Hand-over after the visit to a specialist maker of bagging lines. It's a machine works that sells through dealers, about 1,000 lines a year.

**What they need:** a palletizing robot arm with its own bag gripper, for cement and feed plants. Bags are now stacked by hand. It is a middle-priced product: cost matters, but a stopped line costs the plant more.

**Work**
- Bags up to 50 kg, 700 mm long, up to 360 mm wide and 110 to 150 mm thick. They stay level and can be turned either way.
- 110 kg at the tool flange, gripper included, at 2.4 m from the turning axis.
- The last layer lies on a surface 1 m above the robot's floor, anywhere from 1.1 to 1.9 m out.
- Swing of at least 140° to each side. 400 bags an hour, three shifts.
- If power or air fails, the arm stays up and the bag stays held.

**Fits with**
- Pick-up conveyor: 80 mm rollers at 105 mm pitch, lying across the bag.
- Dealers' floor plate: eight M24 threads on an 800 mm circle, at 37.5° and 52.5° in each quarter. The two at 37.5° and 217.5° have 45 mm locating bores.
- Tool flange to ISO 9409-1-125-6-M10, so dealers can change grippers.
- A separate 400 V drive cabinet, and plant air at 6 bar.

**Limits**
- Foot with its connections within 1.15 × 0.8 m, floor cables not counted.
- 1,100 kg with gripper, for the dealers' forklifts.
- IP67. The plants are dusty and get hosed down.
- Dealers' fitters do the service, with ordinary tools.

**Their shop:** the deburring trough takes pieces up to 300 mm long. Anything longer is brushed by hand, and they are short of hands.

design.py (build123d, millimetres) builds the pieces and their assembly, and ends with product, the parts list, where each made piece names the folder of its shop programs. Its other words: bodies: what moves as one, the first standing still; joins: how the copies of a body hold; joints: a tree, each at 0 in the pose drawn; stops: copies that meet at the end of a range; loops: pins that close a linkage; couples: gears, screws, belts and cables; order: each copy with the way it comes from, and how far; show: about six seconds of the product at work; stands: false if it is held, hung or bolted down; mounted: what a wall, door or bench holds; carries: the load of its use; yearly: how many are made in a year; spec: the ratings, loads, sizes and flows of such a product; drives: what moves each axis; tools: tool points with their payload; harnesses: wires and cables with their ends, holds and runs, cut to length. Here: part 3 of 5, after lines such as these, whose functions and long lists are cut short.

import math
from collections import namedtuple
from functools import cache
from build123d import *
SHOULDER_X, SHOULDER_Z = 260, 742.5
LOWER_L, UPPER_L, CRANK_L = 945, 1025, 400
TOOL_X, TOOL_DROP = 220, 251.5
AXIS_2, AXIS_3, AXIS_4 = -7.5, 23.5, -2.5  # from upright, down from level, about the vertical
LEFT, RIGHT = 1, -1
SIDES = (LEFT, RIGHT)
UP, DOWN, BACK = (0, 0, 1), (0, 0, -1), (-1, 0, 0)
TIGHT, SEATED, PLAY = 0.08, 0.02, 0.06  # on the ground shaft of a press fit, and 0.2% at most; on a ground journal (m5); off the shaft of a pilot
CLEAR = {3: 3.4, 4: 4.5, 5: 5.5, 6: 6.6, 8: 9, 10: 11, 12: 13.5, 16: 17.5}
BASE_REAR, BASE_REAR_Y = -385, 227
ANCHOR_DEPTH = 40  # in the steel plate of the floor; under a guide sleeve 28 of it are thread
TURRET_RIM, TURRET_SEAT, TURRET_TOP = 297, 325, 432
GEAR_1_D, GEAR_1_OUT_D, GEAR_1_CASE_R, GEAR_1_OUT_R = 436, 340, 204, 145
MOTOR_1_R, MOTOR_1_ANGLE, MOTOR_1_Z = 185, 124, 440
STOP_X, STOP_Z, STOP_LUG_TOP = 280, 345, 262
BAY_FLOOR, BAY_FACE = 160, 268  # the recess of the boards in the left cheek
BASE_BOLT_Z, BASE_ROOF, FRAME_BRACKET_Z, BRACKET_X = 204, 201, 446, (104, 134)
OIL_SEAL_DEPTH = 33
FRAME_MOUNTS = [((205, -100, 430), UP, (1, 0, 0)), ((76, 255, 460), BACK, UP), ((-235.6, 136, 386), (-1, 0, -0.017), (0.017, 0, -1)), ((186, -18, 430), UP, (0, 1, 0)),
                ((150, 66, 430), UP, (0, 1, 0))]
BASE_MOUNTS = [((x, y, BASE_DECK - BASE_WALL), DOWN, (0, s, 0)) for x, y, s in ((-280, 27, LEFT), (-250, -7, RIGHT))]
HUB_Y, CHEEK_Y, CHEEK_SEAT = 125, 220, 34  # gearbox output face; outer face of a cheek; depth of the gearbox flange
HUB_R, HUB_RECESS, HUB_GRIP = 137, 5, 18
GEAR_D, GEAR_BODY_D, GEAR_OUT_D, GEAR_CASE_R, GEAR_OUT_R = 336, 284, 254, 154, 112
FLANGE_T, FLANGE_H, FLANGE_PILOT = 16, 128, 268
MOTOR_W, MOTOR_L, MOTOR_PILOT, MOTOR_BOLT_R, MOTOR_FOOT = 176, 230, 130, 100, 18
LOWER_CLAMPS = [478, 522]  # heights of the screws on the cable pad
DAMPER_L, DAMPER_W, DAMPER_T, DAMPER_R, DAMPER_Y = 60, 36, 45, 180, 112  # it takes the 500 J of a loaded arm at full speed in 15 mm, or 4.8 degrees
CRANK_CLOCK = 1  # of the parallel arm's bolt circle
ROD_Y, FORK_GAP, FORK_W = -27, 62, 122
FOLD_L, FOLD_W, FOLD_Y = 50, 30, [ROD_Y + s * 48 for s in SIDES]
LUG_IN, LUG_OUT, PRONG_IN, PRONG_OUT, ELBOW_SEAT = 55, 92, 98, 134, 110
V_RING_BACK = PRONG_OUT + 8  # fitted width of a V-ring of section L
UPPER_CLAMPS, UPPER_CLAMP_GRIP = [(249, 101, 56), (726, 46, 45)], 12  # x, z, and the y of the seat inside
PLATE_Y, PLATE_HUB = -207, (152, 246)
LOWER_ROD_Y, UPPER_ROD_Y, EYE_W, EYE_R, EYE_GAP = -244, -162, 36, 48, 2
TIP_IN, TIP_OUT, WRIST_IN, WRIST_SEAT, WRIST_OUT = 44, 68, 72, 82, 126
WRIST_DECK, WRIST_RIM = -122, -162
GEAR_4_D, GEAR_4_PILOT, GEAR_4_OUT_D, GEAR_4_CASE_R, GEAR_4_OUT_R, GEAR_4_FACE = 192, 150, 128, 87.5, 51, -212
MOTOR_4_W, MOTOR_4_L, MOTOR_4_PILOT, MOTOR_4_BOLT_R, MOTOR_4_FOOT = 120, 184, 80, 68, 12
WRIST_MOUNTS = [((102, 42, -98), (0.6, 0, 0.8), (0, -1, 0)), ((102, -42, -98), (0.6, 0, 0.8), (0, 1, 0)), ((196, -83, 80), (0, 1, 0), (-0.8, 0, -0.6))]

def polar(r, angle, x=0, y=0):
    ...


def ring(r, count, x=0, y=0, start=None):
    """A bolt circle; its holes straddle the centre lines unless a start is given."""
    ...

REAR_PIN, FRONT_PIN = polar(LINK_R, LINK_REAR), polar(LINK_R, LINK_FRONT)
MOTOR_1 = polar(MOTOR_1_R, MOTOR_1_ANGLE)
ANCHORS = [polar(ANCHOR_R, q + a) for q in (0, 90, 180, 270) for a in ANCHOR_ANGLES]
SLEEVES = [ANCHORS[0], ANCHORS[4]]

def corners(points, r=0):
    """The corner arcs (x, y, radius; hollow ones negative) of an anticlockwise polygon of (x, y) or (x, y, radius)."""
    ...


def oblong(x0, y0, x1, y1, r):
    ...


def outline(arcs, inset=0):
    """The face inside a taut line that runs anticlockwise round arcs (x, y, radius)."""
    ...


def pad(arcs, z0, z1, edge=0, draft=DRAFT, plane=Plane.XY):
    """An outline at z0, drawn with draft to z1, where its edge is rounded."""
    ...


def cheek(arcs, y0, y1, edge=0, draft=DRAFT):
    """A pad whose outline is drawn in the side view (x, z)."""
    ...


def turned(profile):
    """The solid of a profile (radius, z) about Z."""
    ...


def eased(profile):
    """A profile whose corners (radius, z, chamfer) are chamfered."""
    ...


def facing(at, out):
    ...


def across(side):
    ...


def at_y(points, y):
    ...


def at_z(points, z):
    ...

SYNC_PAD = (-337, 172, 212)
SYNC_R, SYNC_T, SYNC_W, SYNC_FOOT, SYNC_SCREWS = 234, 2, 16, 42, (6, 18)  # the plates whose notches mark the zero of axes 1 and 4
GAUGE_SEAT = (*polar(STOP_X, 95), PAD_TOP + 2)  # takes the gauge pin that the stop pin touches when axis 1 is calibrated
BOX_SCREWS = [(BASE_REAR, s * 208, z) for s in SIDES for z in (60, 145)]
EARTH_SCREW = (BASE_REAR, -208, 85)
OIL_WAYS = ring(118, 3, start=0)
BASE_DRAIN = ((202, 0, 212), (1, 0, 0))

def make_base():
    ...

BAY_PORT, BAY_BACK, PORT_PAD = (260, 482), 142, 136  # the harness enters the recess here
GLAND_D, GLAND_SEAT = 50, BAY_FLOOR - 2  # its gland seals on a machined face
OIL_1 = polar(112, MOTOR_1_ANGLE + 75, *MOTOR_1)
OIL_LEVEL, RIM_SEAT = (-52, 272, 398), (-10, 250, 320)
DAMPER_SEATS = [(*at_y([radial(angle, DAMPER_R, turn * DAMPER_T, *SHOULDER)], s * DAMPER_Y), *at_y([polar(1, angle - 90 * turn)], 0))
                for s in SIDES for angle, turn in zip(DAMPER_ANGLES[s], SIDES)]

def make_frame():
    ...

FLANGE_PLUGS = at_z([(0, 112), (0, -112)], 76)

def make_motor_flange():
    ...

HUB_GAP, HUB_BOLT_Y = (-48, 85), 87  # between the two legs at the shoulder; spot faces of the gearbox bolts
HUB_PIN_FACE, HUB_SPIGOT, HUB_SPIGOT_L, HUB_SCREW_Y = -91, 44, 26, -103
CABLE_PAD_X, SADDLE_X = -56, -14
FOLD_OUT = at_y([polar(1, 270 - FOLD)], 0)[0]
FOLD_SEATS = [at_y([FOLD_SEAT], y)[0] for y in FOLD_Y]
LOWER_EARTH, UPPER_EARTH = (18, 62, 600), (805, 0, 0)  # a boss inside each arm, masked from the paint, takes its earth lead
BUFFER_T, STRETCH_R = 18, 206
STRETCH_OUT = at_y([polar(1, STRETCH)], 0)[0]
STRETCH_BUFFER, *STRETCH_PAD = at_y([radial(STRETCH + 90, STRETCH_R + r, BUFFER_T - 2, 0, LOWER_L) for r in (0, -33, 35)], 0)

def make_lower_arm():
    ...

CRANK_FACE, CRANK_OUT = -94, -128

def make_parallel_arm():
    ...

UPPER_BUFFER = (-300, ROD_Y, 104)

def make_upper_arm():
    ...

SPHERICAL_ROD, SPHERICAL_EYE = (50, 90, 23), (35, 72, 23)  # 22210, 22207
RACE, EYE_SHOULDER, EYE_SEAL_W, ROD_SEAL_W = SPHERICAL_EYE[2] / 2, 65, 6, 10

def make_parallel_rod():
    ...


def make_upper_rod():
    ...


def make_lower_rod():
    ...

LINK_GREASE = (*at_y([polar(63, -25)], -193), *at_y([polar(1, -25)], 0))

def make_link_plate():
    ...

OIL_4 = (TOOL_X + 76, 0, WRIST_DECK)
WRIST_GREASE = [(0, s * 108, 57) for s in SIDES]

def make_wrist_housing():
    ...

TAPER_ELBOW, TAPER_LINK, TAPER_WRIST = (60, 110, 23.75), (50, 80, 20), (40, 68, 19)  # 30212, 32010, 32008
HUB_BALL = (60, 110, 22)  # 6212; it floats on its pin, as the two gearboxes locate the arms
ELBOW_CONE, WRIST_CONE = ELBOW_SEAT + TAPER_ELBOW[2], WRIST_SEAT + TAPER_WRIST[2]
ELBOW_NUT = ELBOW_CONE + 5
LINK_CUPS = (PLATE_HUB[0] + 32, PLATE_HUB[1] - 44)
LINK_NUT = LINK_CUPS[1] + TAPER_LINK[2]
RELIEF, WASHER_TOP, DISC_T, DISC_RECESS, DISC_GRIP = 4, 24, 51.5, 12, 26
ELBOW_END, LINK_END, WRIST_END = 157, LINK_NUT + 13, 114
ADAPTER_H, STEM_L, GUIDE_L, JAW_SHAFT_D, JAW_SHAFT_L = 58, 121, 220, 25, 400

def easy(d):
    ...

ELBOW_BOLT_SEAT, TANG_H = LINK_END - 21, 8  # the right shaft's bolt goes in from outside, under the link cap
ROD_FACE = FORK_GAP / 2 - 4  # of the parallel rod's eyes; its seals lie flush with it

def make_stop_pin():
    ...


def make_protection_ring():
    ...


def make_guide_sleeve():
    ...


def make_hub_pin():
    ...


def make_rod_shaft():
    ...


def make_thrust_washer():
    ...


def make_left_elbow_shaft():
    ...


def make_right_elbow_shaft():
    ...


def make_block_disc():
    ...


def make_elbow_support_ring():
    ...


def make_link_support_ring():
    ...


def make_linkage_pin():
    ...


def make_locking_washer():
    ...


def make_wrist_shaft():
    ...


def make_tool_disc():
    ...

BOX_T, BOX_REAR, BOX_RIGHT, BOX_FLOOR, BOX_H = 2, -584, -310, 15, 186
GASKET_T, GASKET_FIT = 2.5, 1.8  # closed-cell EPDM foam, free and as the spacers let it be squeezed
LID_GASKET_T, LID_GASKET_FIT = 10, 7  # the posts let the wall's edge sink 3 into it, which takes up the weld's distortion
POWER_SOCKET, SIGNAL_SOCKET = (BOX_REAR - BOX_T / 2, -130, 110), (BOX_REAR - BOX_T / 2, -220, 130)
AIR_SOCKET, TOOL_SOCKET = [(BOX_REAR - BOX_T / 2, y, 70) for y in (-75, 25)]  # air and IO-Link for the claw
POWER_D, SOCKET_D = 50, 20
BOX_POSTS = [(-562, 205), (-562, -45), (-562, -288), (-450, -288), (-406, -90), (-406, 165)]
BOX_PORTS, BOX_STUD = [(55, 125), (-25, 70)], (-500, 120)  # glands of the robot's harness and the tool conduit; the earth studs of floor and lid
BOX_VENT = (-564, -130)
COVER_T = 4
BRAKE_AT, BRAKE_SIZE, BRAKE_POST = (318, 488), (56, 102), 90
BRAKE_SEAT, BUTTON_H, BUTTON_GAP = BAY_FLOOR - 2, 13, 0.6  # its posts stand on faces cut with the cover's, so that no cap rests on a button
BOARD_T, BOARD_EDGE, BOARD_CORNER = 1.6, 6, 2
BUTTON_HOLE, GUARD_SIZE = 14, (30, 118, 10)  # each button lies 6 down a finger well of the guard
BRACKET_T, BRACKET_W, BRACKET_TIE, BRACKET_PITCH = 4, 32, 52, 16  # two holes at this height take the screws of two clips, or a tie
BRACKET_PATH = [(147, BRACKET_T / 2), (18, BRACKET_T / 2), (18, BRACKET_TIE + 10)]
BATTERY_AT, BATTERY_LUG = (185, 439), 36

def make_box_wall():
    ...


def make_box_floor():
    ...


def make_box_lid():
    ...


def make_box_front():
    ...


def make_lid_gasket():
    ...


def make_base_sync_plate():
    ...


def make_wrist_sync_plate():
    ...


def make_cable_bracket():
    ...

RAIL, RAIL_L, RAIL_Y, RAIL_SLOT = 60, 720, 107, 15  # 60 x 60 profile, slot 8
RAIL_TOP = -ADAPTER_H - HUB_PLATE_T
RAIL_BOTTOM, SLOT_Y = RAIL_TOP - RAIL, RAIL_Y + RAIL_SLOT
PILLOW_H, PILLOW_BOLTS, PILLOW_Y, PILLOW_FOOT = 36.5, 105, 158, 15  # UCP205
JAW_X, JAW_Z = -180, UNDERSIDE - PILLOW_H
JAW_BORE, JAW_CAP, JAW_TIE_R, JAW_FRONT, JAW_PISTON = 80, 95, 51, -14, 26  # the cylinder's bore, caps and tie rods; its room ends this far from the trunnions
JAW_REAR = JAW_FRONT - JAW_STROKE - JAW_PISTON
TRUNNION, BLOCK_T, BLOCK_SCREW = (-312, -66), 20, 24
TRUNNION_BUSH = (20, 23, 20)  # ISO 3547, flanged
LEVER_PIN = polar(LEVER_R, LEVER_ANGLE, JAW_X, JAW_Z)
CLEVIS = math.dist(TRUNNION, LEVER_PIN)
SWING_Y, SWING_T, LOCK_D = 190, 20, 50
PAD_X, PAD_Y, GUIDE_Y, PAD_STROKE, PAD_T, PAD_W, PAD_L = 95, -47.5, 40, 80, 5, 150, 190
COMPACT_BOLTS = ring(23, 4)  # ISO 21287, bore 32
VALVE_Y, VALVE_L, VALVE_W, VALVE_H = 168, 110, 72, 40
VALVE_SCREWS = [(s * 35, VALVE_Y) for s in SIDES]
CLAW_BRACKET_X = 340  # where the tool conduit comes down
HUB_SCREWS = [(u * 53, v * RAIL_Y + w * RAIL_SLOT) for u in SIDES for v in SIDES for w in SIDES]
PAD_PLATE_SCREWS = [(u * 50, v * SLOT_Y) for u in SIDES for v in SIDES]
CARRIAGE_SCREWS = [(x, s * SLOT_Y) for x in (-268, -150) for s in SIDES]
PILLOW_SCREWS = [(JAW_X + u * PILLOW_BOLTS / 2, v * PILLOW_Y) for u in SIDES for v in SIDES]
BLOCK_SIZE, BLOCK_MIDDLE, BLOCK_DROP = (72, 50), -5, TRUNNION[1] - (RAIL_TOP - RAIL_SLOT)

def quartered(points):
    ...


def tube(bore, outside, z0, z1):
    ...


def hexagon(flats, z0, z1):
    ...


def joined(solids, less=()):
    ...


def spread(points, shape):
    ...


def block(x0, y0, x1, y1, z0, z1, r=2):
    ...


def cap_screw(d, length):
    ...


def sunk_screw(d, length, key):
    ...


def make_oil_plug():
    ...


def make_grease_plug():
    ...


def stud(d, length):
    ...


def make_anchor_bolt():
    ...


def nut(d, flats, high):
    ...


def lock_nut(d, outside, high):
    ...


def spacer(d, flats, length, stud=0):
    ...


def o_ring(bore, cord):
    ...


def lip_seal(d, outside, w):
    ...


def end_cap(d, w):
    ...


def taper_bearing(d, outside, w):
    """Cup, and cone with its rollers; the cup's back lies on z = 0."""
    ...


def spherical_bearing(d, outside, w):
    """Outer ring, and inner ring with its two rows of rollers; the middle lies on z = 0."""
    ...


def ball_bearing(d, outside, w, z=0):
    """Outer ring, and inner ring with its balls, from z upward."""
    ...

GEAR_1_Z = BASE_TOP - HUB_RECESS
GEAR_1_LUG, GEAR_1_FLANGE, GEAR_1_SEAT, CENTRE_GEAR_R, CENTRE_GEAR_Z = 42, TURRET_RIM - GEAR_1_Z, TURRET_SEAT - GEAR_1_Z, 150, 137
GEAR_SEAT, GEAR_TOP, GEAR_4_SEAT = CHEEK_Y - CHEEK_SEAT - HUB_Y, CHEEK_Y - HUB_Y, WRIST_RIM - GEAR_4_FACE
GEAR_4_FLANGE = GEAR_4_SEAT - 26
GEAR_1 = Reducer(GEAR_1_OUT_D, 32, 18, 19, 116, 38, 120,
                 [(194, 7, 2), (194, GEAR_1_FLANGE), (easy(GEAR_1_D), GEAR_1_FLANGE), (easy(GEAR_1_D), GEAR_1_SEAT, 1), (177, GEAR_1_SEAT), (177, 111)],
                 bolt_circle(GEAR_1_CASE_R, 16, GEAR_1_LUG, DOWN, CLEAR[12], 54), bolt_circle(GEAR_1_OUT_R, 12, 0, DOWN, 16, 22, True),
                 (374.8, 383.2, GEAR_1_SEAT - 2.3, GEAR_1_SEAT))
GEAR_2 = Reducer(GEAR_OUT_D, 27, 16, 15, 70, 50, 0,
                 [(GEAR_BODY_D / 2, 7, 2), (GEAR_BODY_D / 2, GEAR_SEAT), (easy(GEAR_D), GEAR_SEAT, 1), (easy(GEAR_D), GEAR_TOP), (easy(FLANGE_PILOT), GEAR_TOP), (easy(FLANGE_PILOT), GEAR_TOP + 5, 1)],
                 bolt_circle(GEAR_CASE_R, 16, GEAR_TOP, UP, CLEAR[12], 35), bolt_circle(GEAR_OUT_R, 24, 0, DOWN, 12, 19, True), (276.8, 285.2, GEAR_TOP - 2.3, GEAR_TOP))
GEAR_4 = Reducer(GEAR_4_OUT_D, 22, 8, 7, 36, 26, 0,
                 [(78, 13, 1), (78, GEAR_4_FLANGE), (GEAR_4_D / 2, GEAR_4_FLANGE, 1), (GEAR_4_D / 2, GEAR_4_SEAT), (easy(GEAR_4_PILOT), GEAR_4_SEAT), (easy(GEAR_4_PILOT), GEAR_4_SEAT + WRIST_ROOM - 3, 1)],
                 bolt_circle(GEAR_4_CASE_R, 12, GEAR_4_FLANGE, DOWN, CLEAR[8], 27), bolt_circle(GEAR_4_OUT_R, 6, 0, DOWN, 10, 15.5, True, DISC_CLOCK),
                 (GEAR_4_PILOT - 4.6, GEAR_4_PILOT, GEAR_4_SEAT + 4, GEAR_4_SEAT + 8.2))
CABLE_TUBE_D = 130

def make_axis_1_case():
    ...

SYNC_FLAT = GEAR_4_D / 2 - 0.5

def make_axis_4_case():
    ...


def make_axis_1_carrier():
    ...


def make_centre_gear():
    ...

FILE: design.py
class Servo(namedtuple("Servo", "w length pilot bolt_r foot bolt shaft nose")):
    """A servo motor with brake and resolver."""

    @property
    def bore(self):
        return round(0.84 * self.w)

    @property
    def lid(self):
        return self.length - 44

    @property
    def shield(self):
        return self.lid - 0.2 * self.w - 14

    def octagon(self, inset=0):
        return corners(sum(quartered([(self.w / 2 - inset, -0.28 * self.w), (self.w / 2 - inset, 0.28 * self.w)]), []), 5)

    def flutes(self, z0, z1):
        return spread(ring(self.bolt_r, 4), tube(0, 2.1 * self.bolt, z0, z1))

    @property
    def tie_screws(self):
        return ring(0.53 * self.w, 4, start=29)

    def housing(self):
        h = self.w / 2
        ribs = spread(sum(quartered([(h, s * 0.25 * self.w) for s in SIDES]), []), tube(0, 5, self.foot, self.lid))
        return joined([block(-h, -h, h, h, 0, self.foot, self.w / 12), pad(self.octagon(0.5), self.foot, self.lid, draft=0), tube(0, self.pilot - PLAY, -8, 0),
                       *spread(at_z(self.tie_screws, self.lid), cap_screw(self.bolt // 2, 10))],
                      [*self.flutes(self.foot, self.lid), *ribs, *spread(ring(self.bolt_r, 4), tube(0, CLEAR[self.bolt], 0, self.foot)), tube(self.pilot - 4, self.pilot + 2, -6, -2.8),
                       tube(0, self.shaft + 1, -8, 0), tube(0, 2 * self.shaft, 0, self.lid), tube(0, self.bore, self.foot + 2, self.shield), tube(0, self.bore - 16, self.shield + 12, self.lid)])

    def cover(self, *sockets):
        crown = Solid.make_loft([Pos(0, 0, z) * outline(self.octagon()).outer_wire().scale(f, (0, 0, 0)) for z, f in ((self.length - 7, 1), (self.length - 1, 0.5))], ruled=True)
        heads = spread(ring(0.52 * self.w, 4, start=62), tube(0, 9, self.length - 8, self.length - 2))
        return joined([pad(self.octagon(), self.lid, self.length - 7, draft=0), crown, tube(0, 0.44 * self.w, self.length - 4, self.length), *heads, *sockets],
                      [*self.flutes(self.lid, self.length), *spread(self.tie_screws, tube(0, 1.25 * self.bolt, self.lid, self.length)), tube(0, self.bore, self.lid, self.length - 10)])

    def stator(self):
        low, high, r, gap = self.foot + 5, self.shield - 3, self.bore / 2, 0.26 * self.w
        return turned([(gap + 4, low), (r - 8, low), (r - 8, low + 14), (r, low + 14), (r, high - 14), (r - 8, high - 14), (r - 8, high), (gap + 4, high), (gap + 4, high - 14),
                       (gap, high - 14), (gap, low + 14), (gap + 4, low + 14)])

    def key(self):
        return block(0, -self.shaft / 7, self.shaft / 2 + 3, self.shaft / 7, -self.nose, -10, 0.5)

    def rotor(self):
        return joined([tube(0, self.shaft, -self.nose, self.lid + 20), tube(0, 0.52 * self.w - 1.6, self.foot + 19, self.shield - 17), self.key(),
                       tube(0, self.bore - 36, self.lid - 12, self.lid - 7)])

    def bearing(self):
        return ball_bearing(self.shaft, 2 * self.shaft, 12)

    def brake(self):
        return joined([tube(self.shaft + 4, self.bore - 16, self.shield + 12.5, self.lid - 2)], [tube(0, self.bore - 34, self.lid - 12.2, self.lid - 6.8)])

    def resolver(self):
        return tube(self.shaft + 1, self.shaft + 26, self.lid - 2, self.lid + 20)

    def pinion(self, r, reach, face):
        return joined([tube(0, self.shaft + 14, -self.nose - 3, -10), tube(0, min(2 * r, self.shaft), -reach, -self.nose), tube(0, 2 * r, -reach, face - reach)],
                      [tube(0, self.shaft, -self.nose, 0), self.key()])


SERVO = Servo(MOTOR_W, MOTOR_L, MOTOR_PILOT, MOTOR_BOLT_R, MOTOR_FOOT, 12, 35, 55)
SERVO_4 = Servo(MOTOR_4_W, MOTOR_4_L, MOTOR_4_PILOT, MOTOR_4_BOLT_R, MOTOR_4_FOOT, 8, 20, 24)
SOCKETS = [(x, -MOTOR_W / 2 - 6, MOTOR_L - 26) for x in (-18, 18)]  # power, resolver
SOCKETS_4 = [(x, MOTOR_4_W / 2 + 15, SERVO_4.lid) for x in (14, -14)]


def make_motor_cover():
    return SERVO.cover(*[facing(p, across(RIGHT)) * tube(0, d, -8, 0) for p, d in zip(SOCKETS, (30, 18))])


def make_wrist_motor_cover():
    return SERVO_4.cover(pad(oblong(-31, 50, 31, MOTOR_4_W / 2 + 29, 6), SERVO_4.lid, MOTOR_4_L - 9, 4, 0))


JAW_PORTS = [(0, 64, JAW_FRONT + 42), (0, 72, JAW_REAR + 4)]
PAD_PORTS = [(0, 48, 30), (0, 34, 126)]
PAD_GROOVE = 11  # of the switch, beside the ports


def throttle(port, face, d, reach):
    """An elbow fitting on a cylinder's face; it lets air in freely, and its needle, with knob and lock nut, meters the air out."""
    x, y, z = port
    top = y - face + 10
    return [Pos(x, y, z) * tube(0, d - 3, -reach, 0),
            *[facing((x, face, z - reach), across(LEFT)) * shape for shape in (tube(0, d, 0, top), hexagon(d / 2, top, top + 3), tube(0, 4, top, top + 6), tube(0, d - 6, top + 6, top + 11))]]


def make_jaw_cylinder():
    """Tie-rod cylinder 80 x 100 with a throttle and a cushion screw in each cap. A sprung pin in its rear cap locks the piston when the jaw is shut, until air comes to open it.
    Its trunnions (ISO 15552: 20 x 20, 110 between the shoulders) lie on the X axis."""
    pin, h = easy(TRUNNION_BUSH[0]), JAW_CAP / 2
    trunnion = turned(eased([(0, 40), (12.5, 40), (12.5, 55), (pin, 55), (pin, 75, 1), (0, 75)]))
    trunnions = [facing((0, 0, 0), (s, 0, 0)) * trunnion for s in SIDES]
    cushion_screws = [facing((-20, h, z - 20), across(LEFT)) * cap_screw(4, 8) for _, _, z in JAW_PORTS]
    return joined([*[block(-h, -h, h, h, *z, 20) for z in ((JAW_FRONT, 24), (JAW_REAR - 32, JAW_REAR))], tube(0, JAW_BORE + 6, JAW_REAR, JAW_FRONT), tube(0, 45, 24, 39),
                   *spread(ring(JAW_TIE_R, 4), tube(0, 10, JAW_REAR, JAW_FRONT)), *trunnions, *[shape for p in JAW_PORTS for shape in throttle(p, h - 1, 18, 20)], *cushion_screws,
                   facing((h - 0.5, 0, JAW_REAR - 16), (1, 0, 0)) * tube(0, 26, 0, 14)],
                  [tube(0, JAW_BORE, JAW_REAR, JAW_FRONT), tube(0, 20.06, JAW_FRONT, 40)])


def make_jaw_piston():
    return joined([tube(0, JAW_BORE - 0.1, JAW_REAR, JAW_REAR + JAW_PISTON), tube(0, 20, JAW_REAR, CLEVIS - 60), hexagon(24, CLEVIS - 68, CLEVIS - 60),
                   block(-16, -14, 16, 14, CLEVIS - 60, CLEVIS + 15, 3)],
                  [block(-8, -20, 8, 20, CLEVIS - 42, CLEVIS + 20, 1), facing((0, 0, CLEVIS), (1, 0, 0)) * tube(0, 16, -20, 20)])


def make_trunnion_bush():
    bore, outside, length = TRUNNION_BUSH
    return joined([tube(bore, outside, -length, 0), tube(bore, 30, 0, 1.5)])


def button_screw(length):
    dome = Pos(0, 0, -3.4) * Solid.make_sphere(8.3) & tube(0, 14, 0, 4.4)
    return joined([turned(eased([(0, -length), (4, -length, 0.4), (4, 0), (0, 0)])), dome], [hexagon(5, 1.8, 4.4)])


def make_clevis_pin():
    return turned(eased([(0, -19), (11, -19), (11, -16), (easy(16), -16), (easy(16), 16.1), (6, 16.1), (6, 17.45), (easy(16), 17.45), (easy(16), 21, 1), (0, 21)]))


def make_pin_clip():
    return joined([tube(12, 23, 0, 1.3)], [block(-5, 0, 5, 20, 0, 2, 0.5)])


def make_pad_cylinder():
    return joined([block(-23.5, -23.5, 23.5, 23.5, 0, 44 + PAD_STROKE, 5), *[shape for p in PAD_PORTS for shape in throttle(p, 20, 14, 18)]],
                  [tube(0, 32, 14, 30 + PAD_STROKE), tube(0, 12.06, 0, 14), *spread(COMPACT_BOLTS, tube(0, 6, 0, 16)),
                   *[Pos(s * PAD_GROOVE, 0) * block(-3, 19, 3, 29, 0, 44 + PAD_STROKE, 1) for s in SIDES]])


SWITCH_L, JAW_SWITCH_R, PAD_SWITCH_R = 26, JAW_TIE_R + 10, 26


def make_jaw_switch():
    """It clips on a tie rod; the cylinder's axis is Z."""
    return joined([block(JAW_TIE_R - 5, -8, JAW_SWITCH_R + 4, 8, 0, SWITCH_L)], [Pos(JAW_TIE_R, 0) * tube(0, 10, 0, SWITCH_L), block(JAW_TIE_R - 10, -5, JAW_TIE_R + 0.5, 5, 0, SWITCH_L, 0.5)])


def make_pad_switch():
    """It lies in a groove of the cylinder, which runs along Z."""
    return joined([block(19, -3, PAD_SWITCH_R + 3, 3, 0, SWITCH_L, 1)])


def make_pad_piston():
    return joined([tube(0, 31.9, 14 + PAD_STROKE, 30 + PAD_STROKE), tube(0, 12, -7, 14 + PAD_STROKE)], [tube(0, 8, -7, 9)])


def make_guide_rod():
    return joined([turned(eased([(0, 0), (easy(12), 0, 0.5), (easy(12), GUIDE_L, 1), (0, GUIDE_L)]))], [tube(0, 5, 0, 14)])


GRUB, INSERT_D = (0, -JAW_SHAFT_D / 2 - 6, -17), 33.8


def make_pillow_block():
    return joined([block(-70, -19, 70, 19, 0, PILLOW_FOOT, 8), cheek([(0, PILLOW_H, 34), (-38, 8, 4), (38, 8, 4)], -13, 13, draft=0)],
                  [facing((0, 0, PILLOW_H), across(LEFT)) * turned([(0, -20), (18, -20), (18, -5.05), (22.04, -5.05), (22.04, 5.05), (18, 5.05), (18, 20), (0, 20)]),
                   *spread([(s * PILLOW_BOLTS / 2, 0) for s in SIDES], tube(0, 12, 0, PILLOW_FOOT))])


def make_pillow_insert():
    return joined([tube(JAW_SHAFT_D, INSERT_D, -22, 14.3), tube(JAW_SHAFT_D, 44, -5, 5)], [facing(GRUB, (0, -1, 0)) * tube(0, 6, -8, 0)])


def make_locking_bush():
    return joined([tube(JAW_SHAFT_D, LOCK_D, -8.5, 8.5), *spread(at_z(ring((JAW_SHAFT_D + LOCK_D) / 4, 8), 8.5), cap_screw(5, 10))])


def make_slot_nut():
    """Its shoulders lie on z = 0, under the lips of the slot."""
    return joined([cheek(corners([(-7.8, 0), (-7.8, -2.6), (-4, -6.4), (4, -6.4), (7.8, -2.6), (7.8, 0)], 0.4), -10, 10, draft=0)], [tube(0, 8, -8, 1)])


VALVE_PORTS = [(y, z) for y, z in ((-26, 11), (-26, 29), (-6, 11), (-6, 29))]  # pad up, pad down, jaw shut, jaw open
VALVE_AIR, VALVE_PLUG = (VALVE_L / 2 + 8, 22, 11), (VALVE_L / 2 + 8, 22, 30)
VALVE_INPUTS = {s: [(s * x, -27, VALVE_H + 7) for x in (16, 31, 46)] for s in SIDES}  # jaw shut, jaw open, pad right down (no bag)


def make_valve_terminal():
    ports = [(s * (VALVE_L / 2 + 8), y, z) for s in SIDES for y, z in VALVE_PORTS] + [VALVE_AIR, VALVE_PLUG]
    return joined([block(-VALVE_L / 2, -VALVE_W / 2, VALVE_L / 2, VALVE_W / 2, 0, VALVE_H, 3), tube(0, 22, VALVE_H, VALVE_H + 16),  # the regulator's knob
                   Pos(-22, 22) * tube(0, 16, VALVE_H, VALVE_H + 12),  # the exhaust valve's knob
                   *spread(VALVE_INPUTS[LEFT] + VALVE_INPUTS[RIGHT], tube(0, 8, -7, 0)),
                   *[facing(p, (math.copysign(1, p[0]), 0, 0)) * tube(0, 14, -10, 0) for p in ports]],
                  spread([(x, 0) for x, _ in VALVE_SCREWS], tube(0, CLEAR[6], 0, VALVE_H)))


def make_buffer():
    return joined([pad(oblong(-25, -25, 25, 25, 9), 0, BUFFER_T, 2, 15)], [tube(0, CLEAR[8], 0, BUFFER_T), tube(0, 15, 3, BUFFER_T)])


def damper(width, length):
    return joined([pad(oblong(-width / 2, -length / 2, width / 2, length / 2, 4), 0, DAMPER_T, 1)], [tube(0, CLEAR[8], 0, DAMPER_T), tube(0, 15, 3, DAMPER_T)])


CLIP_W, CLIP_T, CLIP_LINER, CLIP_LEGS = 15, 1, 1.8, 2.2


class Clip(namedtuple("Clip", "d reach run arc")):
    """A rubber-lined P-clip on z = 0; the bundle runs along Y above the origin, and the screw stands at x = reach."""

    @property
    def height(self):
        return self.d / 2 + CLIP_LINER + CLIP_T

    def band(self):
        r, bend, upper, tip = self.height - CLIP_T / 2, 2, CLIP_LEGS - CLIP_T / 2, self.reach + CLIP_W / 2
        fall = math.degrees(math.asin((self.height - upper - bend) / (r + bend)))
        knee = polar(r + bend, fall)[0]
        with BuildPart() as band:
            with BuildLine(Plane.XZ) as path:
                Line((tip, CLIP_T / 2), (0, CLIP_T / 2))
                CenterArc((0, self.height), r, -90, -270 - fall)
                CenterArc((knee, upper + bend), bend, 180 - fall, 90 + fall)
                Line((knee, upper), (tip, upper))
            with BuildSketch(Plane((tip, 0, CLIP_T / 2), x_dir=(0, 1, 0), z_dir=BACK)):
                Rectangle(CLIP_W, CLIP_T)
            sweep(path=path.line)
            with Locations((self.reach, 0)):
                Cylinder(3.2, 10, mode=Mode.SUBTRACT)
            fillet(band.edges().filter_by(Axis.Z).group_by(Axis.X)[-1], 0.4 * CLIP_W)
        return band.part

    def liner(self):
        with BuildPart() as liner:
            with BuildSketch(Plane.YZ) as channel:
                with Locations((0, (CLIP_T + CLIP_LINER - 0.8) / 2)):
                    Rectangle(CLIP_W + 2.4, CLIP_T + CLIP_LINER + 0.8)
                with Locations((0, CLIP_T / 2)):
                    Rectangle(CLIP_W + 0.1, CLIP_T + 0.1, mode=Mode.SUBTRACT)
                with Locations((0, -0.5)):
                    Rectangle(CLIP_W - 4, 1.2, mode=Mode.SUBTRACT)
            extrude(amount=self.run)
            revolve(channel.sketch, axis=Axis((0, 0, self.height), (0, 1, 0)), revolution_arc=self.arc)
            split(bisect_by=Plane.XY)
        return liner.part


HARNESS_CLIP, CONDUIT_CLIP = Clip(22, 20.5, 8.8, 299), Clip(15, 17, 7.1, 292)  # long legs let washer and head pass the loop
MOUNT_REACH, MOUNT_H = 18, 10


def make_tie_mount():
    """Screwed at the origin; the tie goes under the bridge, and the bundle lies on it along Y."""
    return joined([block(-8, -8, 8, 8, 0, 3, 3), block(6, -12, MOUNT_REACH + 6, 12, 0, MOUNT_H)], [tube(0, CLEAR[6], 0, 3), block(9, -5, 30, 5, 0, 7, 0.5), block(9, -5, 13, 5, 0, MOUNT_H, 0.5)])


def make_battery():
    lugs = [(s * BATTERY_LUG, 0) for s in SIDES]
    return joined([block(-26, -9, 26, 9, 0.8, 52, 6), block(-BATTERY_LUG - 6, -6, BATTERY_LUG + 6, 6, 0.8, 2, 3), *spread(lugs, tube(0, 8, 0, 2))], spread(lugs, tube(0, CLEAR[4], 0, 2)))


def make_button_cap():
    """A collar that snaps into the cover, and a plunger that hangs in it on a conical diaphragm 0.5 thick."""
    stem, r, t = BRAKE_SEAT + BRAKE_POST + BOARD_T + BUTTON_H + BUTTON_GAP - BAY_FACE - GASKET_FIT, BUTTON_HOLE / 2, COVER_T
    return turned(eased([(0, stem), (2.5, stem), (3, t + 3), (r - 1.2, t + 0.9), (r - 1.2, -2), (r - 0.3, -2), (r + 0.7, -0.4), (r + 0.7, 0), (r, 0), (r, t), (r + 2, t), (r + 2, t + 1.2),
                         (r - 0.8, t + 1.2), (3.5, t + 3.2), (3.5, t + 4, 0.4), (0, t + 4)]))


GLAND_HEX, GLAND_NECK, GLAND_BORE, GLAND_INSERT = 8, 26, 38, 43
GLAND_THREADS = {"Box": 12, "Bay": 30}
GLAND_BUNDLES = {"Harness": 22, "Conduit": 15, "Bay": 16}


def gland(name):
    """The body: its thread goes through the wall, its hexagon carries the face seal, and its neck takes the insert. The plugs pass its bore."""
    length = GLAND_THREADS[name]
    return joined([tube(GLAND_BORE, GLAND_D, -length, GLAND_NECK), hexagon(60, 0, GLAND_HEX)], [tube(0, GLAND_BORE, 0, GLAND_HEX), tube(0, GLAND_INSERT, GLAND_HEX, GLAND_NECK)])


def gland_insert(name):
    """It has a slit hole for each lead, and the cap squeezes it shut; the holes are drawn as one bore"""
    return tube(GLAND_BUNDLES[name], GLAND_INSERT, GLAND_HEX, GLAND_NECK + 1)


def make_gland_cap():
    return joined([hexagon(56, GLAND_HEX + 4, GLAND_NECK - 2), pad([(0, 0, 27.5)], GLAND_NECK - 2, GLAND_NECK + 4, 3, 0)],
                  [tube(0, GLAND_D, GLAND_HEX, GLAND_NECK + 1), tube(0, GLAND_BORE, GLAND_NECK, GLAND_NECK + 4)])


def panel_socket(d, bore=0):
    return joined([tube(0, d, -16, 0), hexagon(d + 8, 0, 4), tube(0, d + 4, 4, 18)], [tube(0, bore, -16, 18)] if bore else ())


# ================================================================ where everything stands
def along_y(body, side, y=0, at=(0, 0)):
    """On a body's cross axis, y from the middle, with Z pointing out to that side and Y up."""
    return body * Plane((at[0], side * y, at[1]), x_dir=(-side, 0, 0), z_dir=across(side)).location


def on(place, points, z=None):
    return [place * (Pos(*p) if z is None else Pos(p[0], p[1], z)) for p in points]


def point(place, *xyz):
    return tuple((place * Pos(*xyz)).position)


def way(place, *xyz):
    return tuple(Vector(point(place, *xyz)) - place.position)


FLOOR = Pos(0, 0, ANCHOR_DEPTH)  # the face that the base is bolted to
FLIP, SIDE_VIEW = Rot(180, 0, 0), Rot(90, 0, 0)
HUB = FLOOR * Pos(SHOULDER_X, 0, SHOULDER_Z)
LOWER, CRANK = HUB * Rot(0, AXIS_2, 0), HUB * Rot(0, AXIS_3, 0)
ELBOW = Pos(point(LOWER, 0, 0, LOWER_L))
UPPER = ELBOW * Rot(0, AXIS_3, 0)
WRIST = Pos(point(UPPER, UPPER_L, 0, 0))
CLAW = WRIST * Pos(TOOL_X, 0, -TOOL_DROP) * Rot(0, 0, AXIS_4)
ROD_ENDS = [along_y(body, LEFT, ROD_Y, (-CRANK_L, 0)) for body in (CRANK, UPPER)]
EYES = [along_y(HUB, RIGHT, -LOWER_ROD_Y, REAR_PIN), along_y(ELBOW, RIGHT, -LOWER_ROD_Y, REAR_PIN),
        along_y(ELBOW, LEFT, UPPER_ROD_Y, FRONT_PIN), along_y(WRIST, RIGHT, -UPPER_ROD_Y, FRONT_PIN)]
ELBOWS, TIPS = [along_y(UPPER, s) for s in SIDES], [along_y(UPPER, s, at=(UPPER_L, 0)) for s in SIDES]
LINK_HUB = ELBOWS[1]
LINK_BEARINGS = [LINK_HUB * Pos(0, 0, LINK_CUPS[0]) * FLIP, LINK_HUB * Pos(0, 0, LINK_CUPS[1])]
DRIVE_1, DRIVES, DRIVE_4 = FLOOR * Pos(0, 0, GEAR_1_Z), [along_y(HUB, s, HUB_Y) for s in SIDES], WRIST * Pos(TOOL_X, 0, GEAR_4_FACE)
OUTPUTS, OUTPUT_4 = [along_y(LOWER, LEFT, HUB_Y), along_y(CRANK, RIGHT, HUB_Y) * Rot(0, 0, CRANK_CLOCK)], DRIVE_4 * Rot(0, 0, AXIS_4)
FLANGES = [along_y(HUB, s, CHEEK_Y) for s in SIDES]
MOTORS = [FLOOR * Pos(*MOTOR_1, MOTOR_1_Z) * Rot(0, 0, MOTOR_1_ANGLE + 90), *[f * Pos(0, 0, FLANGE_H) for f in FLANGES]]
MOTOR_4 = WRIST * Pos(TOOL_X, 0, WRIST_DECK)
VENT = FLOOR * Pos(*BOX_VENT, BOX_FLOOR + 2 * BOX_T + BOX_H)
POWER, SIGNAL, AIR, TOOL = [FLOOR * facing(p, BACK) for p in (POWER_SOCKET, SIGNAL_SOCKET, AIR_SOCKET, TOOL_SOCKET)]
EARTH, EARTH_LUG = FLOOR * facing(EARTH_SCREW, BACK) * Pos(0, 0, BOX_T), 1  # on a bare patch of the box; the lug's thickness
ARM_EARTHS = [LOWER * Plane(LOWER_EARTH, x_dir=DOWN, z_dir=across(LEFT)).location, UPPER * Plane(UPPER_EARTH, x_dir=BACK, z_dir=UP).location]
# The caps of the glands face into the recess and the box, and are closed before cover and lid go on
BAY_GLAND = FLOOR * Plane(*at_y([BAY_PORT], GLAND_SEAT), x_dir=UP, z_dir=across(LEFT)).location
BOX_GLANDS = [FLOOR * Plane((BASE_REAR - BOX_T, y, z), x_dir=(0, 1, 0), z_dir=BACK).location for y, z in BOX_PORTS]
BOND_STUDS = [FLOOR * Pos(*BOX_STUD, BOX_FLOOR), FLOOR * Pos(*BOX_STUD, BOX_FLOOR + 2 * BOX_T + BOX_H) * FLIP]
SYNC_PLATES = [FLOOR * Pos(-SYNC_R, 0, STOP_LUG_TOP) * Rot(0, 0, 180), DRIVE_4 * Plane((0, SYNC_FLAT + SYNC_T, GEAR_4_SEAT - 1 - SYNC_FOOT), x_dir=UP, z_dir=across(RIGHT)).location]
DAMPERS = [FLOOR * Plane(at, x_dir=(0, 1, 0), z_dir=out).location for at, out in DAMPER_SEATS]
FOLD_BUFFERS = [LOWER * Plane(at, x_dir=(0, 1, 0), z_dir=FOLD_OUT).location for at in FOLD_SEATS]
IN_BAY = Rot(-90, 0, 0)
BRACKETS = [FLOOR * Pos(0, 0, FRAME_BRACKET_Z), CLAW * Pos(CLAW_BRACKET_X, SLOT_Y + BRACKET_X[0], RAIL_TOP) * Rot(0, 0, -90)]
CLIP_SCREWS = [BRACKETS[0] * Plane((BRACKET_PATH[-1][0] - BRACKET_T / 2, s * BRACKET_PITCH / 2, BRACKET_TIE), x_dir=across(-s), z_dir=BACK).location for s in SIDES]
CLIPS = {clip: screw * Pos(-clip.reach, 0) for clip, screw in zip((HARNESS_CLIP, CONDUIT_CLIP), CLIP_SCREWS)}
SADDLES = [*[LOWER * Plane((SADDLE_X, 0, z), x_dir=(0, 1, 0), z_dir=(1, 0, 0)).location for z in LOWER_CLAMPS],
           *[UPPER * Plane((x, y, z), x_dir=UP, z_dir=across(RIGHT)).location for x, z, y in UPPER_CLAMPS]]
MOUNTS = [body * Plane(at, x_dir=x, z_dir=out).location for body, mounts in ((FLOOR, FRAME_MOUNTS), (WRIST, WRIST_MOUNTS), (FLOOR, BASE_MOUNTS)) for at, out, x in mounts]
# One buffer ends the stretch of the arms; two more cap the calibration pads on tail and base
BUFFERS = [LOWER * Plane(STRETCH_BUFFER, x_dir=(0, 1, 0), z_dir=STRETCH_OUT).location, UPPER * Pos(UPPER_BUFFER), FLOOR * Pos(SYNC_PAD)]
JAWS = [CLAW, CLAW * Rot(0, 0, 180)]
SHAFTS = [j * Pos(JAW_X, 0, JAW_Z) for j in JAWS]
CYLINDERS = [j * Plane((TRUNNION[0], 0, TRUNNION[1]), x_dir=(0, 1, 0), z_dir=(LEVER_PIN[0] - TRUNNION[0], 0, LEVER_PIN[1] - TRUNNION[1])).location for j in JAWS]
BLOCKS = [along_y(CLAW, -s, RAIL / 2 - RAIL_Y, (u * TRUNNION[0], TRUNNION[1])) for s in SIDES for u in SIDES]
INSERTS = [along_y(j, s, PILLOW_Y) for j in SHAFTS for s in SIDES]
PADS = [CLAW * Pos(-s * PAD_X, 0, 0) for s in SIDES]
JAW_SWITCHES = [c * Rot(0, 0, angle) * Pos(0, 0, z) * turn for c in CYLINDERS for angle, z, turn in ((45, JAW_REAR + 2, Pos()), (135, JAW_FRONT - 2, FLIP))]
PAD_CYLINDERS = [p * Pos(0, PAD_Y, RAIL_BOTTOM) * Rot(0, 0, s * 90) for p, s in zip(PADS, SIDES)]  # their ports face away from the hub
PAD_SWITCHES = [c * Pos(-s * PAD_GROOVE, 0, 10) * Rot(0, 0, 90) for c, s in zip(PAD_CYLINDERS, SIDES)]
BLOCK_SEATS = [b * Pos(s * BLOCK_SCREW, -BLOCK_DROP) for b in BLOCKS for s in SIDES]
TOP_SEATS = on(CLAW, HUB_SCREWS, RAIL_TOP)
BRACKET_SEATS = on(CLAW, [(CLAW_BRACKET_X, RAIL_Y + s * RAIL_SLOT) for s in SIDES], RAIL_TOP)
BOTTOM_SEATS = [p * FLIP for p in on(CLAW, PAD_PLATE_SCREWS, RAIL_BOTTOM) + [p for j in JAWS for p in on(j, CARRIAGE_SCREWS, RAIL_BOTTOM)]]
PILLOW_SEATS = [p for j in JAWS for p in on(j, PILLOW_SCREWS, RAIL_BOTTOM)]


def put(piece, places, *shifts):
    """Copies of a piece at each place; a shift is a height, a point or a location there."""
    moves = [s if isinstance(s, Location) else Pos(*s) if isinstance(s, tuple) else Pos(0, 0, s) for s in shifts or [0]]
    piece = Compound(piece.solids())
    return [p * m * piece for p in (places if isinstance(places, list) else [places]) for m in moves]


def upward(points, z):
    """Places of screws that go in from below."""
    return [Pos(x, y, z) * FLIP for x, y in points]


if __name__ == "__main__":
    main_1, main_2, main_4 = GEAR_1.bearing(), GEAR_2.bearing(), GEAR_4.bearing()
    centre_ball, hub_ball, motor_ball, motor_4_ball = ball_bearing(CABLE_TUBE_D, 165, 18), ball_bearing(*HUB_BALL), SERVO.bearing(), SERVO_4.bearing()

    elbow_taper, link_taper, wrist_taper = taper_bearing(*TAPER_ELBOW), taper_bearing(*TAPER_LINK), taper_bearing(*TAPER_WRIST)
    rod_roller, eye_roller = spherical_bearing(*SPHERICAL_ROD), spherical_bearing(*SPHERICAL_EYE)
    races = lambda gear: (gear.flange + 1, gear.levels[1])
    discs = lambda gear: (gear.levels[0] + 1, gear.levels[0] + 2 + gear.disc)
    in_bay = lambda points, y: [FLOOR * Pos(x, y, z) * IN_BAY for x, z in points]
    assembly = Compound(children=[
        *put(make_base(), FLOOR),  # Base
        *put(make_anchor_bolt(), FLOOR, *[p for p in ANCHORS if abs(p[0]) > abs(p[1])]),  # Anchor bolt
        *put(make_guide_sleeve(), FLOOR, *SLEEVES),  # Guide sleeve
        *put(o_ring(16, 2.5), FLOOR, *at_z(OIL_WAYS, GEAR_1_Z - 1)),  # Oil way ring
        *put(make_box_wall(), FLOOR, BOX_FLOOR + BOX_T),  # Box wall
        *put(make_box_floor(), FLOOR, BOX_FLOOR),  # Box floor
        *put(make_box_lid(), FLOOR, BOX_FLOOR + BOX_T + BOX_H),  # Box lid
        *put(make_box_front(), FLOOR, Plane.YZ.offset(BASE_REAR - BOX_T).location),  # Box front
        *put(make_lid_gasket(), FLOOR, BOX_FLOOR + BOX_T + BOX_H - LID_GASKET_T),  # Lid gasket
        *put(gland("Box"), BOX_GLANDS),  # Box gland
        *put(gland_insert("Harness"), BOX_GLANDS[0]),  # Harness gland insert
        *put(gland_insert("Conduit"), BOX_GLANDS[1]),  # Conduit gland insert
        *put(stud(5, 12), BOND_STUDS),  # Earth stud
        *put(nut(5, 8, 4.7), BOND_STUDS, BOX_T + EARTH_LUG),  # Earth nut
        *put(spacer(6, 10, BOX_H), FLOOR, *at_z(BOX_POSTS, BOX_FLOOR + BOX_T)),  # Box post
        *put(cap_screw(6, 12), FLOOR, *upward(BOX_POSTS, BOX_FLOOR), *at_z(BOX_POSTS, BOX_FLOOR + 2 * BOX_T + BOX_H)),  # Post screw
        *put(cap_screw(6, 12), [FLOOR * facing(p, BACK) for p in BOX_SCREWS], BOX_T),  # Box screw
        *put(cap_screw(6, 12), [EARTH, *ARM_EARTHS], EARTH_LUG),  # Earth screw
        *put(panel_socket(POWER_D), POWER),  # Power socket
        *put(nut(POWER_D, 60, 5), POWER, -BOX_T - 5),  # Power socket nut
        *put(panel_socket(SOCKET_D), SIGNAL),  # Signal socket
        *put(panel_socket(SOCKET_D, 8), AIR),  # Air coupling
        *put(panel_socket(SOCKET_D), TOOL),  # Tool socket
        *put(joined([tube(0, 20, -10, 0), tube(0, 28, 0, 8)], [tube(0, 16, 5, 8)]), VENT),  # Vent plug
        *put(nut(SOCKET_D, 24, 3), [SIGNAL, AIR, TOOL, VENT], -BOX_T - 3),  # Panel nut
        *put(make_cable_bracket(), BRACKETS, Pos(0, BRACKET_W / 2) * SIDE_VIEW),  # Cable bracket
        *put(cap_screw(8, 16), BRACKETS[0], *[(x, 0, BRACKET_T) for x in BRACKET_X]),  # Bracket screw
        *put(HARNESS_CLIP.band(), CLIPS[HARNESS_CLIP]),  # Harness clip band
        *put(HARNESS_CLIP.liner(), CLIPS[HARNESS_CLIP]),  # Harness clip liner
        *put(CONDUIT_CLIP.band(), CLIPS[CONDUIT_CLIP]),  # Conduit clip band
        *put(CONDUIT_CLIP.liner(), CLIPS[CONDUIT_CLIP]),  # Conduit clip liner
        *put(tube(6.4, 12, 0, 1.6), CLIP_SCREWS, CLIP_LEGS),  # Clip washer
        *put(cap_screw(6, 16), CLIP_SCREWS, CLIP_LEGS + 1.6),  # Clip screw
        *put(nut(6, 10, 5.2), CLIP_SCREWS, Pos(0, 0, -BRACKET_T) * FLIP),  # Clip nut
        *put(make_base_sync_plate(), SYNC_PLATES[0], Pos(0, SYNC_W / 2) * SIDE_VIEW),  # Base sync plate
        *put(make_wrist_sync_plate(), SYNC_PLATES[1], Pos(0, SYNC_W / 2) * SIDE_VIEW),  # Wrist sync plate
        *put(cap_screw(4, 8), [SYNC_PLATES[0] * Pos(0, 0, SYNC_T), SYNC_PLATES[1] * FLIP], *[(SYNC_FOOT - run, 0, 0) for run in SYNC_SCREWS]),  # Sync plate screw
        *put(make_oil_plug(), FLOOR, GAUGE_SEAT, facing(RIM_SEAT, across(LEFT))),  # Gauge seat plug

        *put(make_axis_1_case(), DRIVE_1),  # Axis 1 case
        *put(GEAR_1.case_ring(), DRIVE_1),  # Axis 1 case ring
        *put(make_axis_1_carrier(), DRIVE_1),  # Axis 1 carrier
        *put(main_1[0], DRIVE_1, *races(GEAR_1)),  # Axis 1 outer race
        *put(main_1[1], DRIVE_1, *races(GEAR_1)),  # Axis 1 inner race
        *put(GEAR_1.cycloid(), DRIVE_1, *discs(GEAR_1)),  # Axis 1 cycloid disc
        *put(GEAR_1.crankshaft(), DRIVE_1, *ring(GEAR_1.crank_r, 3, start=0)),  # Axis 1 crankshaft
        *put(make_centre_gear(), DRIVE_1),  # Centre gear
        *put(centre_ball[0], DRIVE_1, CENTRE_GEAR_Z),  # Centre outer race
        *put(centre_ball[1], DRIVE_1, CENTRE_GEAR_Z),  # Centre inner race
        *put(SERVO.pinion(MOTOR_1_R - CENTRE_GEAR_R - 0.5, MOTOR_1_Z - GEAR_1_Z - CENTRE_GEAR_Z, 18), MOTORS[0]),  # Axis 1 pinion
        *put(cap_screw(12, 70), DRIVE_1, *upward(ring(GEAR_1_CASE_R, 16), GEAR_1_LUG)),  # Frame bolt
        *put(cap_screw(16, 45), FLOOR, *upward(ring(GEAR_1_OUT_R, 12), BASE_BOLT_Z)),  # Base bolt
        *put(make_frame(), FLOOR),  # Frame
        *put(lip_seal(CABLE_TUBE_D, 160, 12), FLOOR, Pos(0, 0, TURRET_TOP - OIL_SEAL_DEPTH + 12) * FLIP),  # Oil seal
        *put(make_protection_ring(), FLOOR, TURRET_TOP),  # Protection ring
        *put(make_stop_pin(), FLOOR, (STOP_X, 0, STOP_Z)),  # Stop pin
        *put(damper(DAMPER_W, DAMPER_L), DAMPERS),  # Damper
        *put(damper(FOLD_W, FOLD_L), FOLD_BUFFERS),  # Fold buffer
        *put(button_screw(12), DAMPERS + FOLD_BUFFERS, 3),  # Damper screw

        *put(GEAR_2.case(), DRIVES),  # Shoulder case
        *put(GEAR_2.case_ring(), DRIVES),  # Shoulder case ring
        *put(GEAR_2.carrier(), OUTPUTS),  # Shoulder carrier
        *put(main_2[0], DRIVES, *races(GEAR_2)),  # Shoulder outer race
        *put(main_2[1], OUTPUTS, *races(GEAR_2)),  # Shoulder inner race
        *put(GEAR_2.cycloid(), OUTPUTS, *discs(GEAR_2)),  # Shoulder cycloid disc
        *put(GEAR_2.crankshaft(), OUTPUTS, *ring(GEAR_2.crank_r, 3, start=0)),  # Shoulder crankshaft
        *put(SERVO.pinion(GEAR_2.crank_r - GEAR_2.spur_r - 0.5, GEAR_TOP + FLANGE_H - GEAR_2.levels[2] - 1, 24), MOTORS[1:]),  # Shoulder pinion
        *put(make_motor_flange(), FLANGES),  # Motor flange
        *put(cap_screw(12, 65), FLANGES, *at_z(ring(GEAR_CASE_R, 16), FLANGE_T - 6)),  # Flange bolt
        *put(make_oil_plug(), [FLOOR * Pos(*OIL_1, MOTOR_1_Z), *[p for f in FLANGES for p in on(f, FLANGE_PLUGS)], WRIST * Pos(OIL_4), FLOOR * facing(*BASE_DRAIN),
                               FLOOR * facing(OIL_LEVEL, across(LEFT))]),  # Oil plug
        *put(SERVO.housing(), MOTORS),  # Motor housing
        *put(make_motor_cover(), MOTORS),  # Motor cover
        *put(SERVO.stator(), MOTORS),  # Motor stator
        *put(SERVO.rotor(), MOTORS),  # Motor rotor
        *put(SERVO.brake(), MOTORS),  # Motor brake
        *put(SERVO.resolver(), MOTORS),  # Motor resolver
        *put(motor_ball[0], MOTORS, 0.5, SERVO.shield),  # Motor outer race
        *put(motor_ball[1], MOTORS, 0.5, SERVO.shield),  # Motor inner race
        *put(o_ring(MOTOR_PILOT - 4.5, 2.5), MOTORS, -4.4),  # Motor pilot ring
        *put(cap_screw(12, 35), MOTORS, *at_z(ring(MOTOR_BOLT_R, 4), MOTOR_FOOT)),  # Motor bolt

        *put(make_lower_arm(), LOWER),  # Lower arm
        *put(cap_screw(12, 55), OUTPUTS[0], *upward(ring(GEAR_OUT_R, 24), HUB_BOLT_Y - HUB_Y)),  # Lower arm bolt
        *put(make_parallel_arm(), CRANK),  # Parallel arm
        *put(cap_screw(12, 35), OUTPUTS[1], *upward(ring(GEAR_OUT_R, 24), -HUB_GRIP)),  # Parallel arm bolt
        *put(hub_ball[0], along_y(CRANK, RIGHT, -CRANK_FACE)),  # Hub bearing outer ring
        *put(hub_ball[1], along_y(CRANK, RIGHT, -CRANK_FACE)),  # Hub bearing inner ring
        *put(make_hub_pin(), along_y(LOWER, RIGHT)),  # Hub pin
        *put(cap_screw(12, 60), along_y(LOWER, RIGHT, -HUB_SCREW_Y)),  # Hub pin screw
        *put(make_parallel_rod(), Pos(ROD_ENDS[0].position) * Rot(0, AXIS_2 - 90, 0)),  # Parallel rod
        *put(make_rod_shaft(), ROD_ENDS),  # Rod shaft
        *put(make_thrust_washer(), ROD_ENDS),  # Thrust washer
        *put(o_ring(49.5, 2.5), ROD_ENDS, RACE + 1.6),  # Rod O ring
        *put(lip_seal(60, 90, ROD_SEAL_W), ROD_ENDS, Pos(0, 0, ROD_FACE) * FLIP, -ROD_FACE),  # Rod seal
        *put(rod_roller[0], ROD_ENDS),  # Rod bearing outer ring
        *put(rod_roller[1], ROD_ENDS),  # Rod bearing inner ring

        *put(make_upper_arm(), UPPER),  # Upper arm
        *put(make_left_elbow_shaft(), ELBOWS[0]),  # Left elbow shaft
        *put(make_right_elbow_shaft(), ELBOWS[1]),  # Right elbow shaft
        *put(make_block_disc(), ELBOWS),  # Block disc
        *put(cap_screw(12, 25), ELBOWS[0], Pos(0, 0, LUG_IN - 8) * FLIP),  # Block disc screw
        *put(cap_screw(12, 180), ELBOWS[1], ELBOW_BOLT_SEAT),  # Elbow shaft bolt
        *put(nut(12, 18, 10.8), ELBOWS[1], Pos(0, 0, LUG_IN - 8) * FLIP),  # Block disc nut
        *put(lip_seal(70, 90, 10), ELBOWS, PRONG_IN + 1),  # Elbow seal
        *put(elbow_taper[0], ELBOWS, ELBOW_SEAT),  # Elbow bearing outer ring
        *put(elbow_taper[1], ELBOWS, ELBOW_SEAT),  # Elbow bearing inner ring
        *put(make_elbow_support_ring(), ELBOWS),  # Elbow support ring
        *put(turned([(54.8, PRONG_OUT + 2), (57, PRONG_OUT + 2), (62, PRONG_OUT - 0.3), (62.5, PRONG_OUT + 0.5), (58.5, PRONG_OUT + 3), (62.5, PRONG_OUT + 3), (62.5, V_RING_BACK),
                     (54.8, V_RING_BACK)]), ELBOWS),  # V ring
        *put(lock_nut(60, 80, 11), ELBOWS, ELBOW_NUT),  # Elbow nut
        *put(make_buffer(), BUFFERS),  # Buffer
        *put(cap_screw(8, 12), BUFFERS, 3),  # Buffer screw

        *put(make_link_plate(), ELBOW),  # Link plate
        *put(o_ring(49.5, 2.5), LINK_HUB, PLATE_HUB[0] + 1.6),  # Link O ring
        *put(make_link_support_ring(), LINK_HUB),  # Link support ring
        *put(lip_seal(70, 90, 10), LINK_HUB, PLATE_HUB[0] + 1),  # Link seal
        *put(link_taper[0], LINK_BEARINGS),  # Link bearing outer ring
        *put(link_taper[1], LINK_BEARINGS),  # Link bearing inner ring
        *put(lock_nut(50, 70, 11), LINK_HUB, LINK_NUT),  # Link nut
        *put(end_cap(100, 10), LINK_HUB, PLATE_HUB[1] - 10),  # Link cap
        *put(make_lower_rod(), Pos(EYES[0].position) * Rot(0, AXIS_2 - 90, 0)),  # Lower rod
        *put(make_upper_rod(), Pos(EYES[2].position) * Rot(0, AXIS_3, 0)),  # Upper rod
        *put(make_linkage_pin(), EYES),  # Linkage pin
        *put(eye_roller[0], EYES),  # Eye bearing outer ring
        *put(eye_roller[1], EYES),  # Eye bearing inner ring
        *put(lip_seal(45, 72, EYE_SEAL_W), EYES, Pos(0, 0, RACE + EYE_SEAL_W) * FLIP),  # Eye seal
        *put(lip_seal(45, EYE_SHOULDER, EYE_SEAL_W), EYES, -RACE - EYE_SEAL_W),  # Inner eye seal
        *put(make_locking_washer(), EYES),  # Locking washer
        *put(sunk_screw(10, 30, 6), EYES, WASHER_TOP),  # Washer screw

        *put(make_wrist_housing(), WRIST),  # Wrist housing
        *put(make_wrist_shaft(), TIPS),  # Wrist shaft
        *put(lip_seal(50, 62, 7), TIPS, WRIST_IN + 2),  # Wrist seal
        *put(wrist_taper[0], TIPS, WRIST_SEAT),  # Wrist bearing outer ring
        *put(wrist_taper[1], TIPS, WRIST_SEAT),  # Wrist bearing inner ring
        *put(lock_nut(40, 58, 9), TIPS, WRIST_CONE),  # Wrist nut
        *put(end_cap(19, 6), TIPS, WRIST_END - 6),  # Small cap
        *put(end_cap(75, 8), TIPS, WRIST_OUT - 8),  # Wrist cap
        *put(make_grease_plug(), [*on(WRIST, WRIST_GREASE), ELBOW * facing(*LINK_GREASE)]),  # Grease plug
        *put(make_axis_4_case(), DRIVE_4),  # Axis 4 case
        *put(GEAR_4.case_ring(), DRIVE_4),  # Axis 4 case ring
        *put(GEAR_4.carrier(), OUTPUT_4),  # Axis 4 carrier
        *put(main_4[0], DRIVE_4, *races(GEAR_4)),  # Axis 4 outer race
        *put(main_4[1], OUTPUT_4, *races(GEAR_4)),  # Axis 4 inner race
        *put(GEAR_4.cycloid(), OUTPUT_4, *discs(GEAR_4)),  # Axis 4 cycloid disc
        *put(GEAR_4.crankshaft(), OUTPUT_4, *ring(GEAR_4.crank_r, 3, start=0)),  # Axis 4 crankshaft
        *put(SERVO_4.pinion(GEAR_4.crank_r - GEAR_4.spur_r - 0.5, WRIST_DECK - GEAR_4_FACE - GEAR_4.levels[2] - 1, 7), MOTOR_4),  # Axis 4 pinion
        *put(cap_screw(8, 40), DRIVE_4, *upward(ring(GEAR_4_CASE_R, 12), GEAR_4_FLANGE)),  # Axis 4 bolt
        *put(SERVO_4.housing(), MOTOR_4),  # Wrist motor housing
        *put(make_wrist_motor_cover(), MOTOR_4),  # Wrist motor cover
        *put(SERVO_4.stator(), MOTOR_4),  # Wrist motor stator
        *put(SERVO_4.rotor(), MOTOR_4),  # Wrist motor rotor
        *put(SERVO_4.brake(), MOTOR_4),  # Wrist motor brake
        *put(SERVO_4.resolver(), MOTOR_4),  # Wrist motor resolver
        *put(motor_4_ball[0], MOTOR_4, 0.5, SERVO_4.shield),  # Wrist motor outer race
        *put(motor_4_ball[1], MOTOR_4, 0.5, SERVO_4.shield),  # Wrist motor inner race
        *put(o_ring(MOTOR_4_PILOT - 4.5, 2.5), MOTOR_4, -4.4),  # Wrist motor pilot ring
        *put(cap_screw(8, 25), MOTOR_4, *at_z(ring(MOTOR_4_BOLT_R, 4), MOTOR_4_FOOT)),  # Wrist motor bolt
        *put(make_tool_disc(), CLAW),  # Tool disc
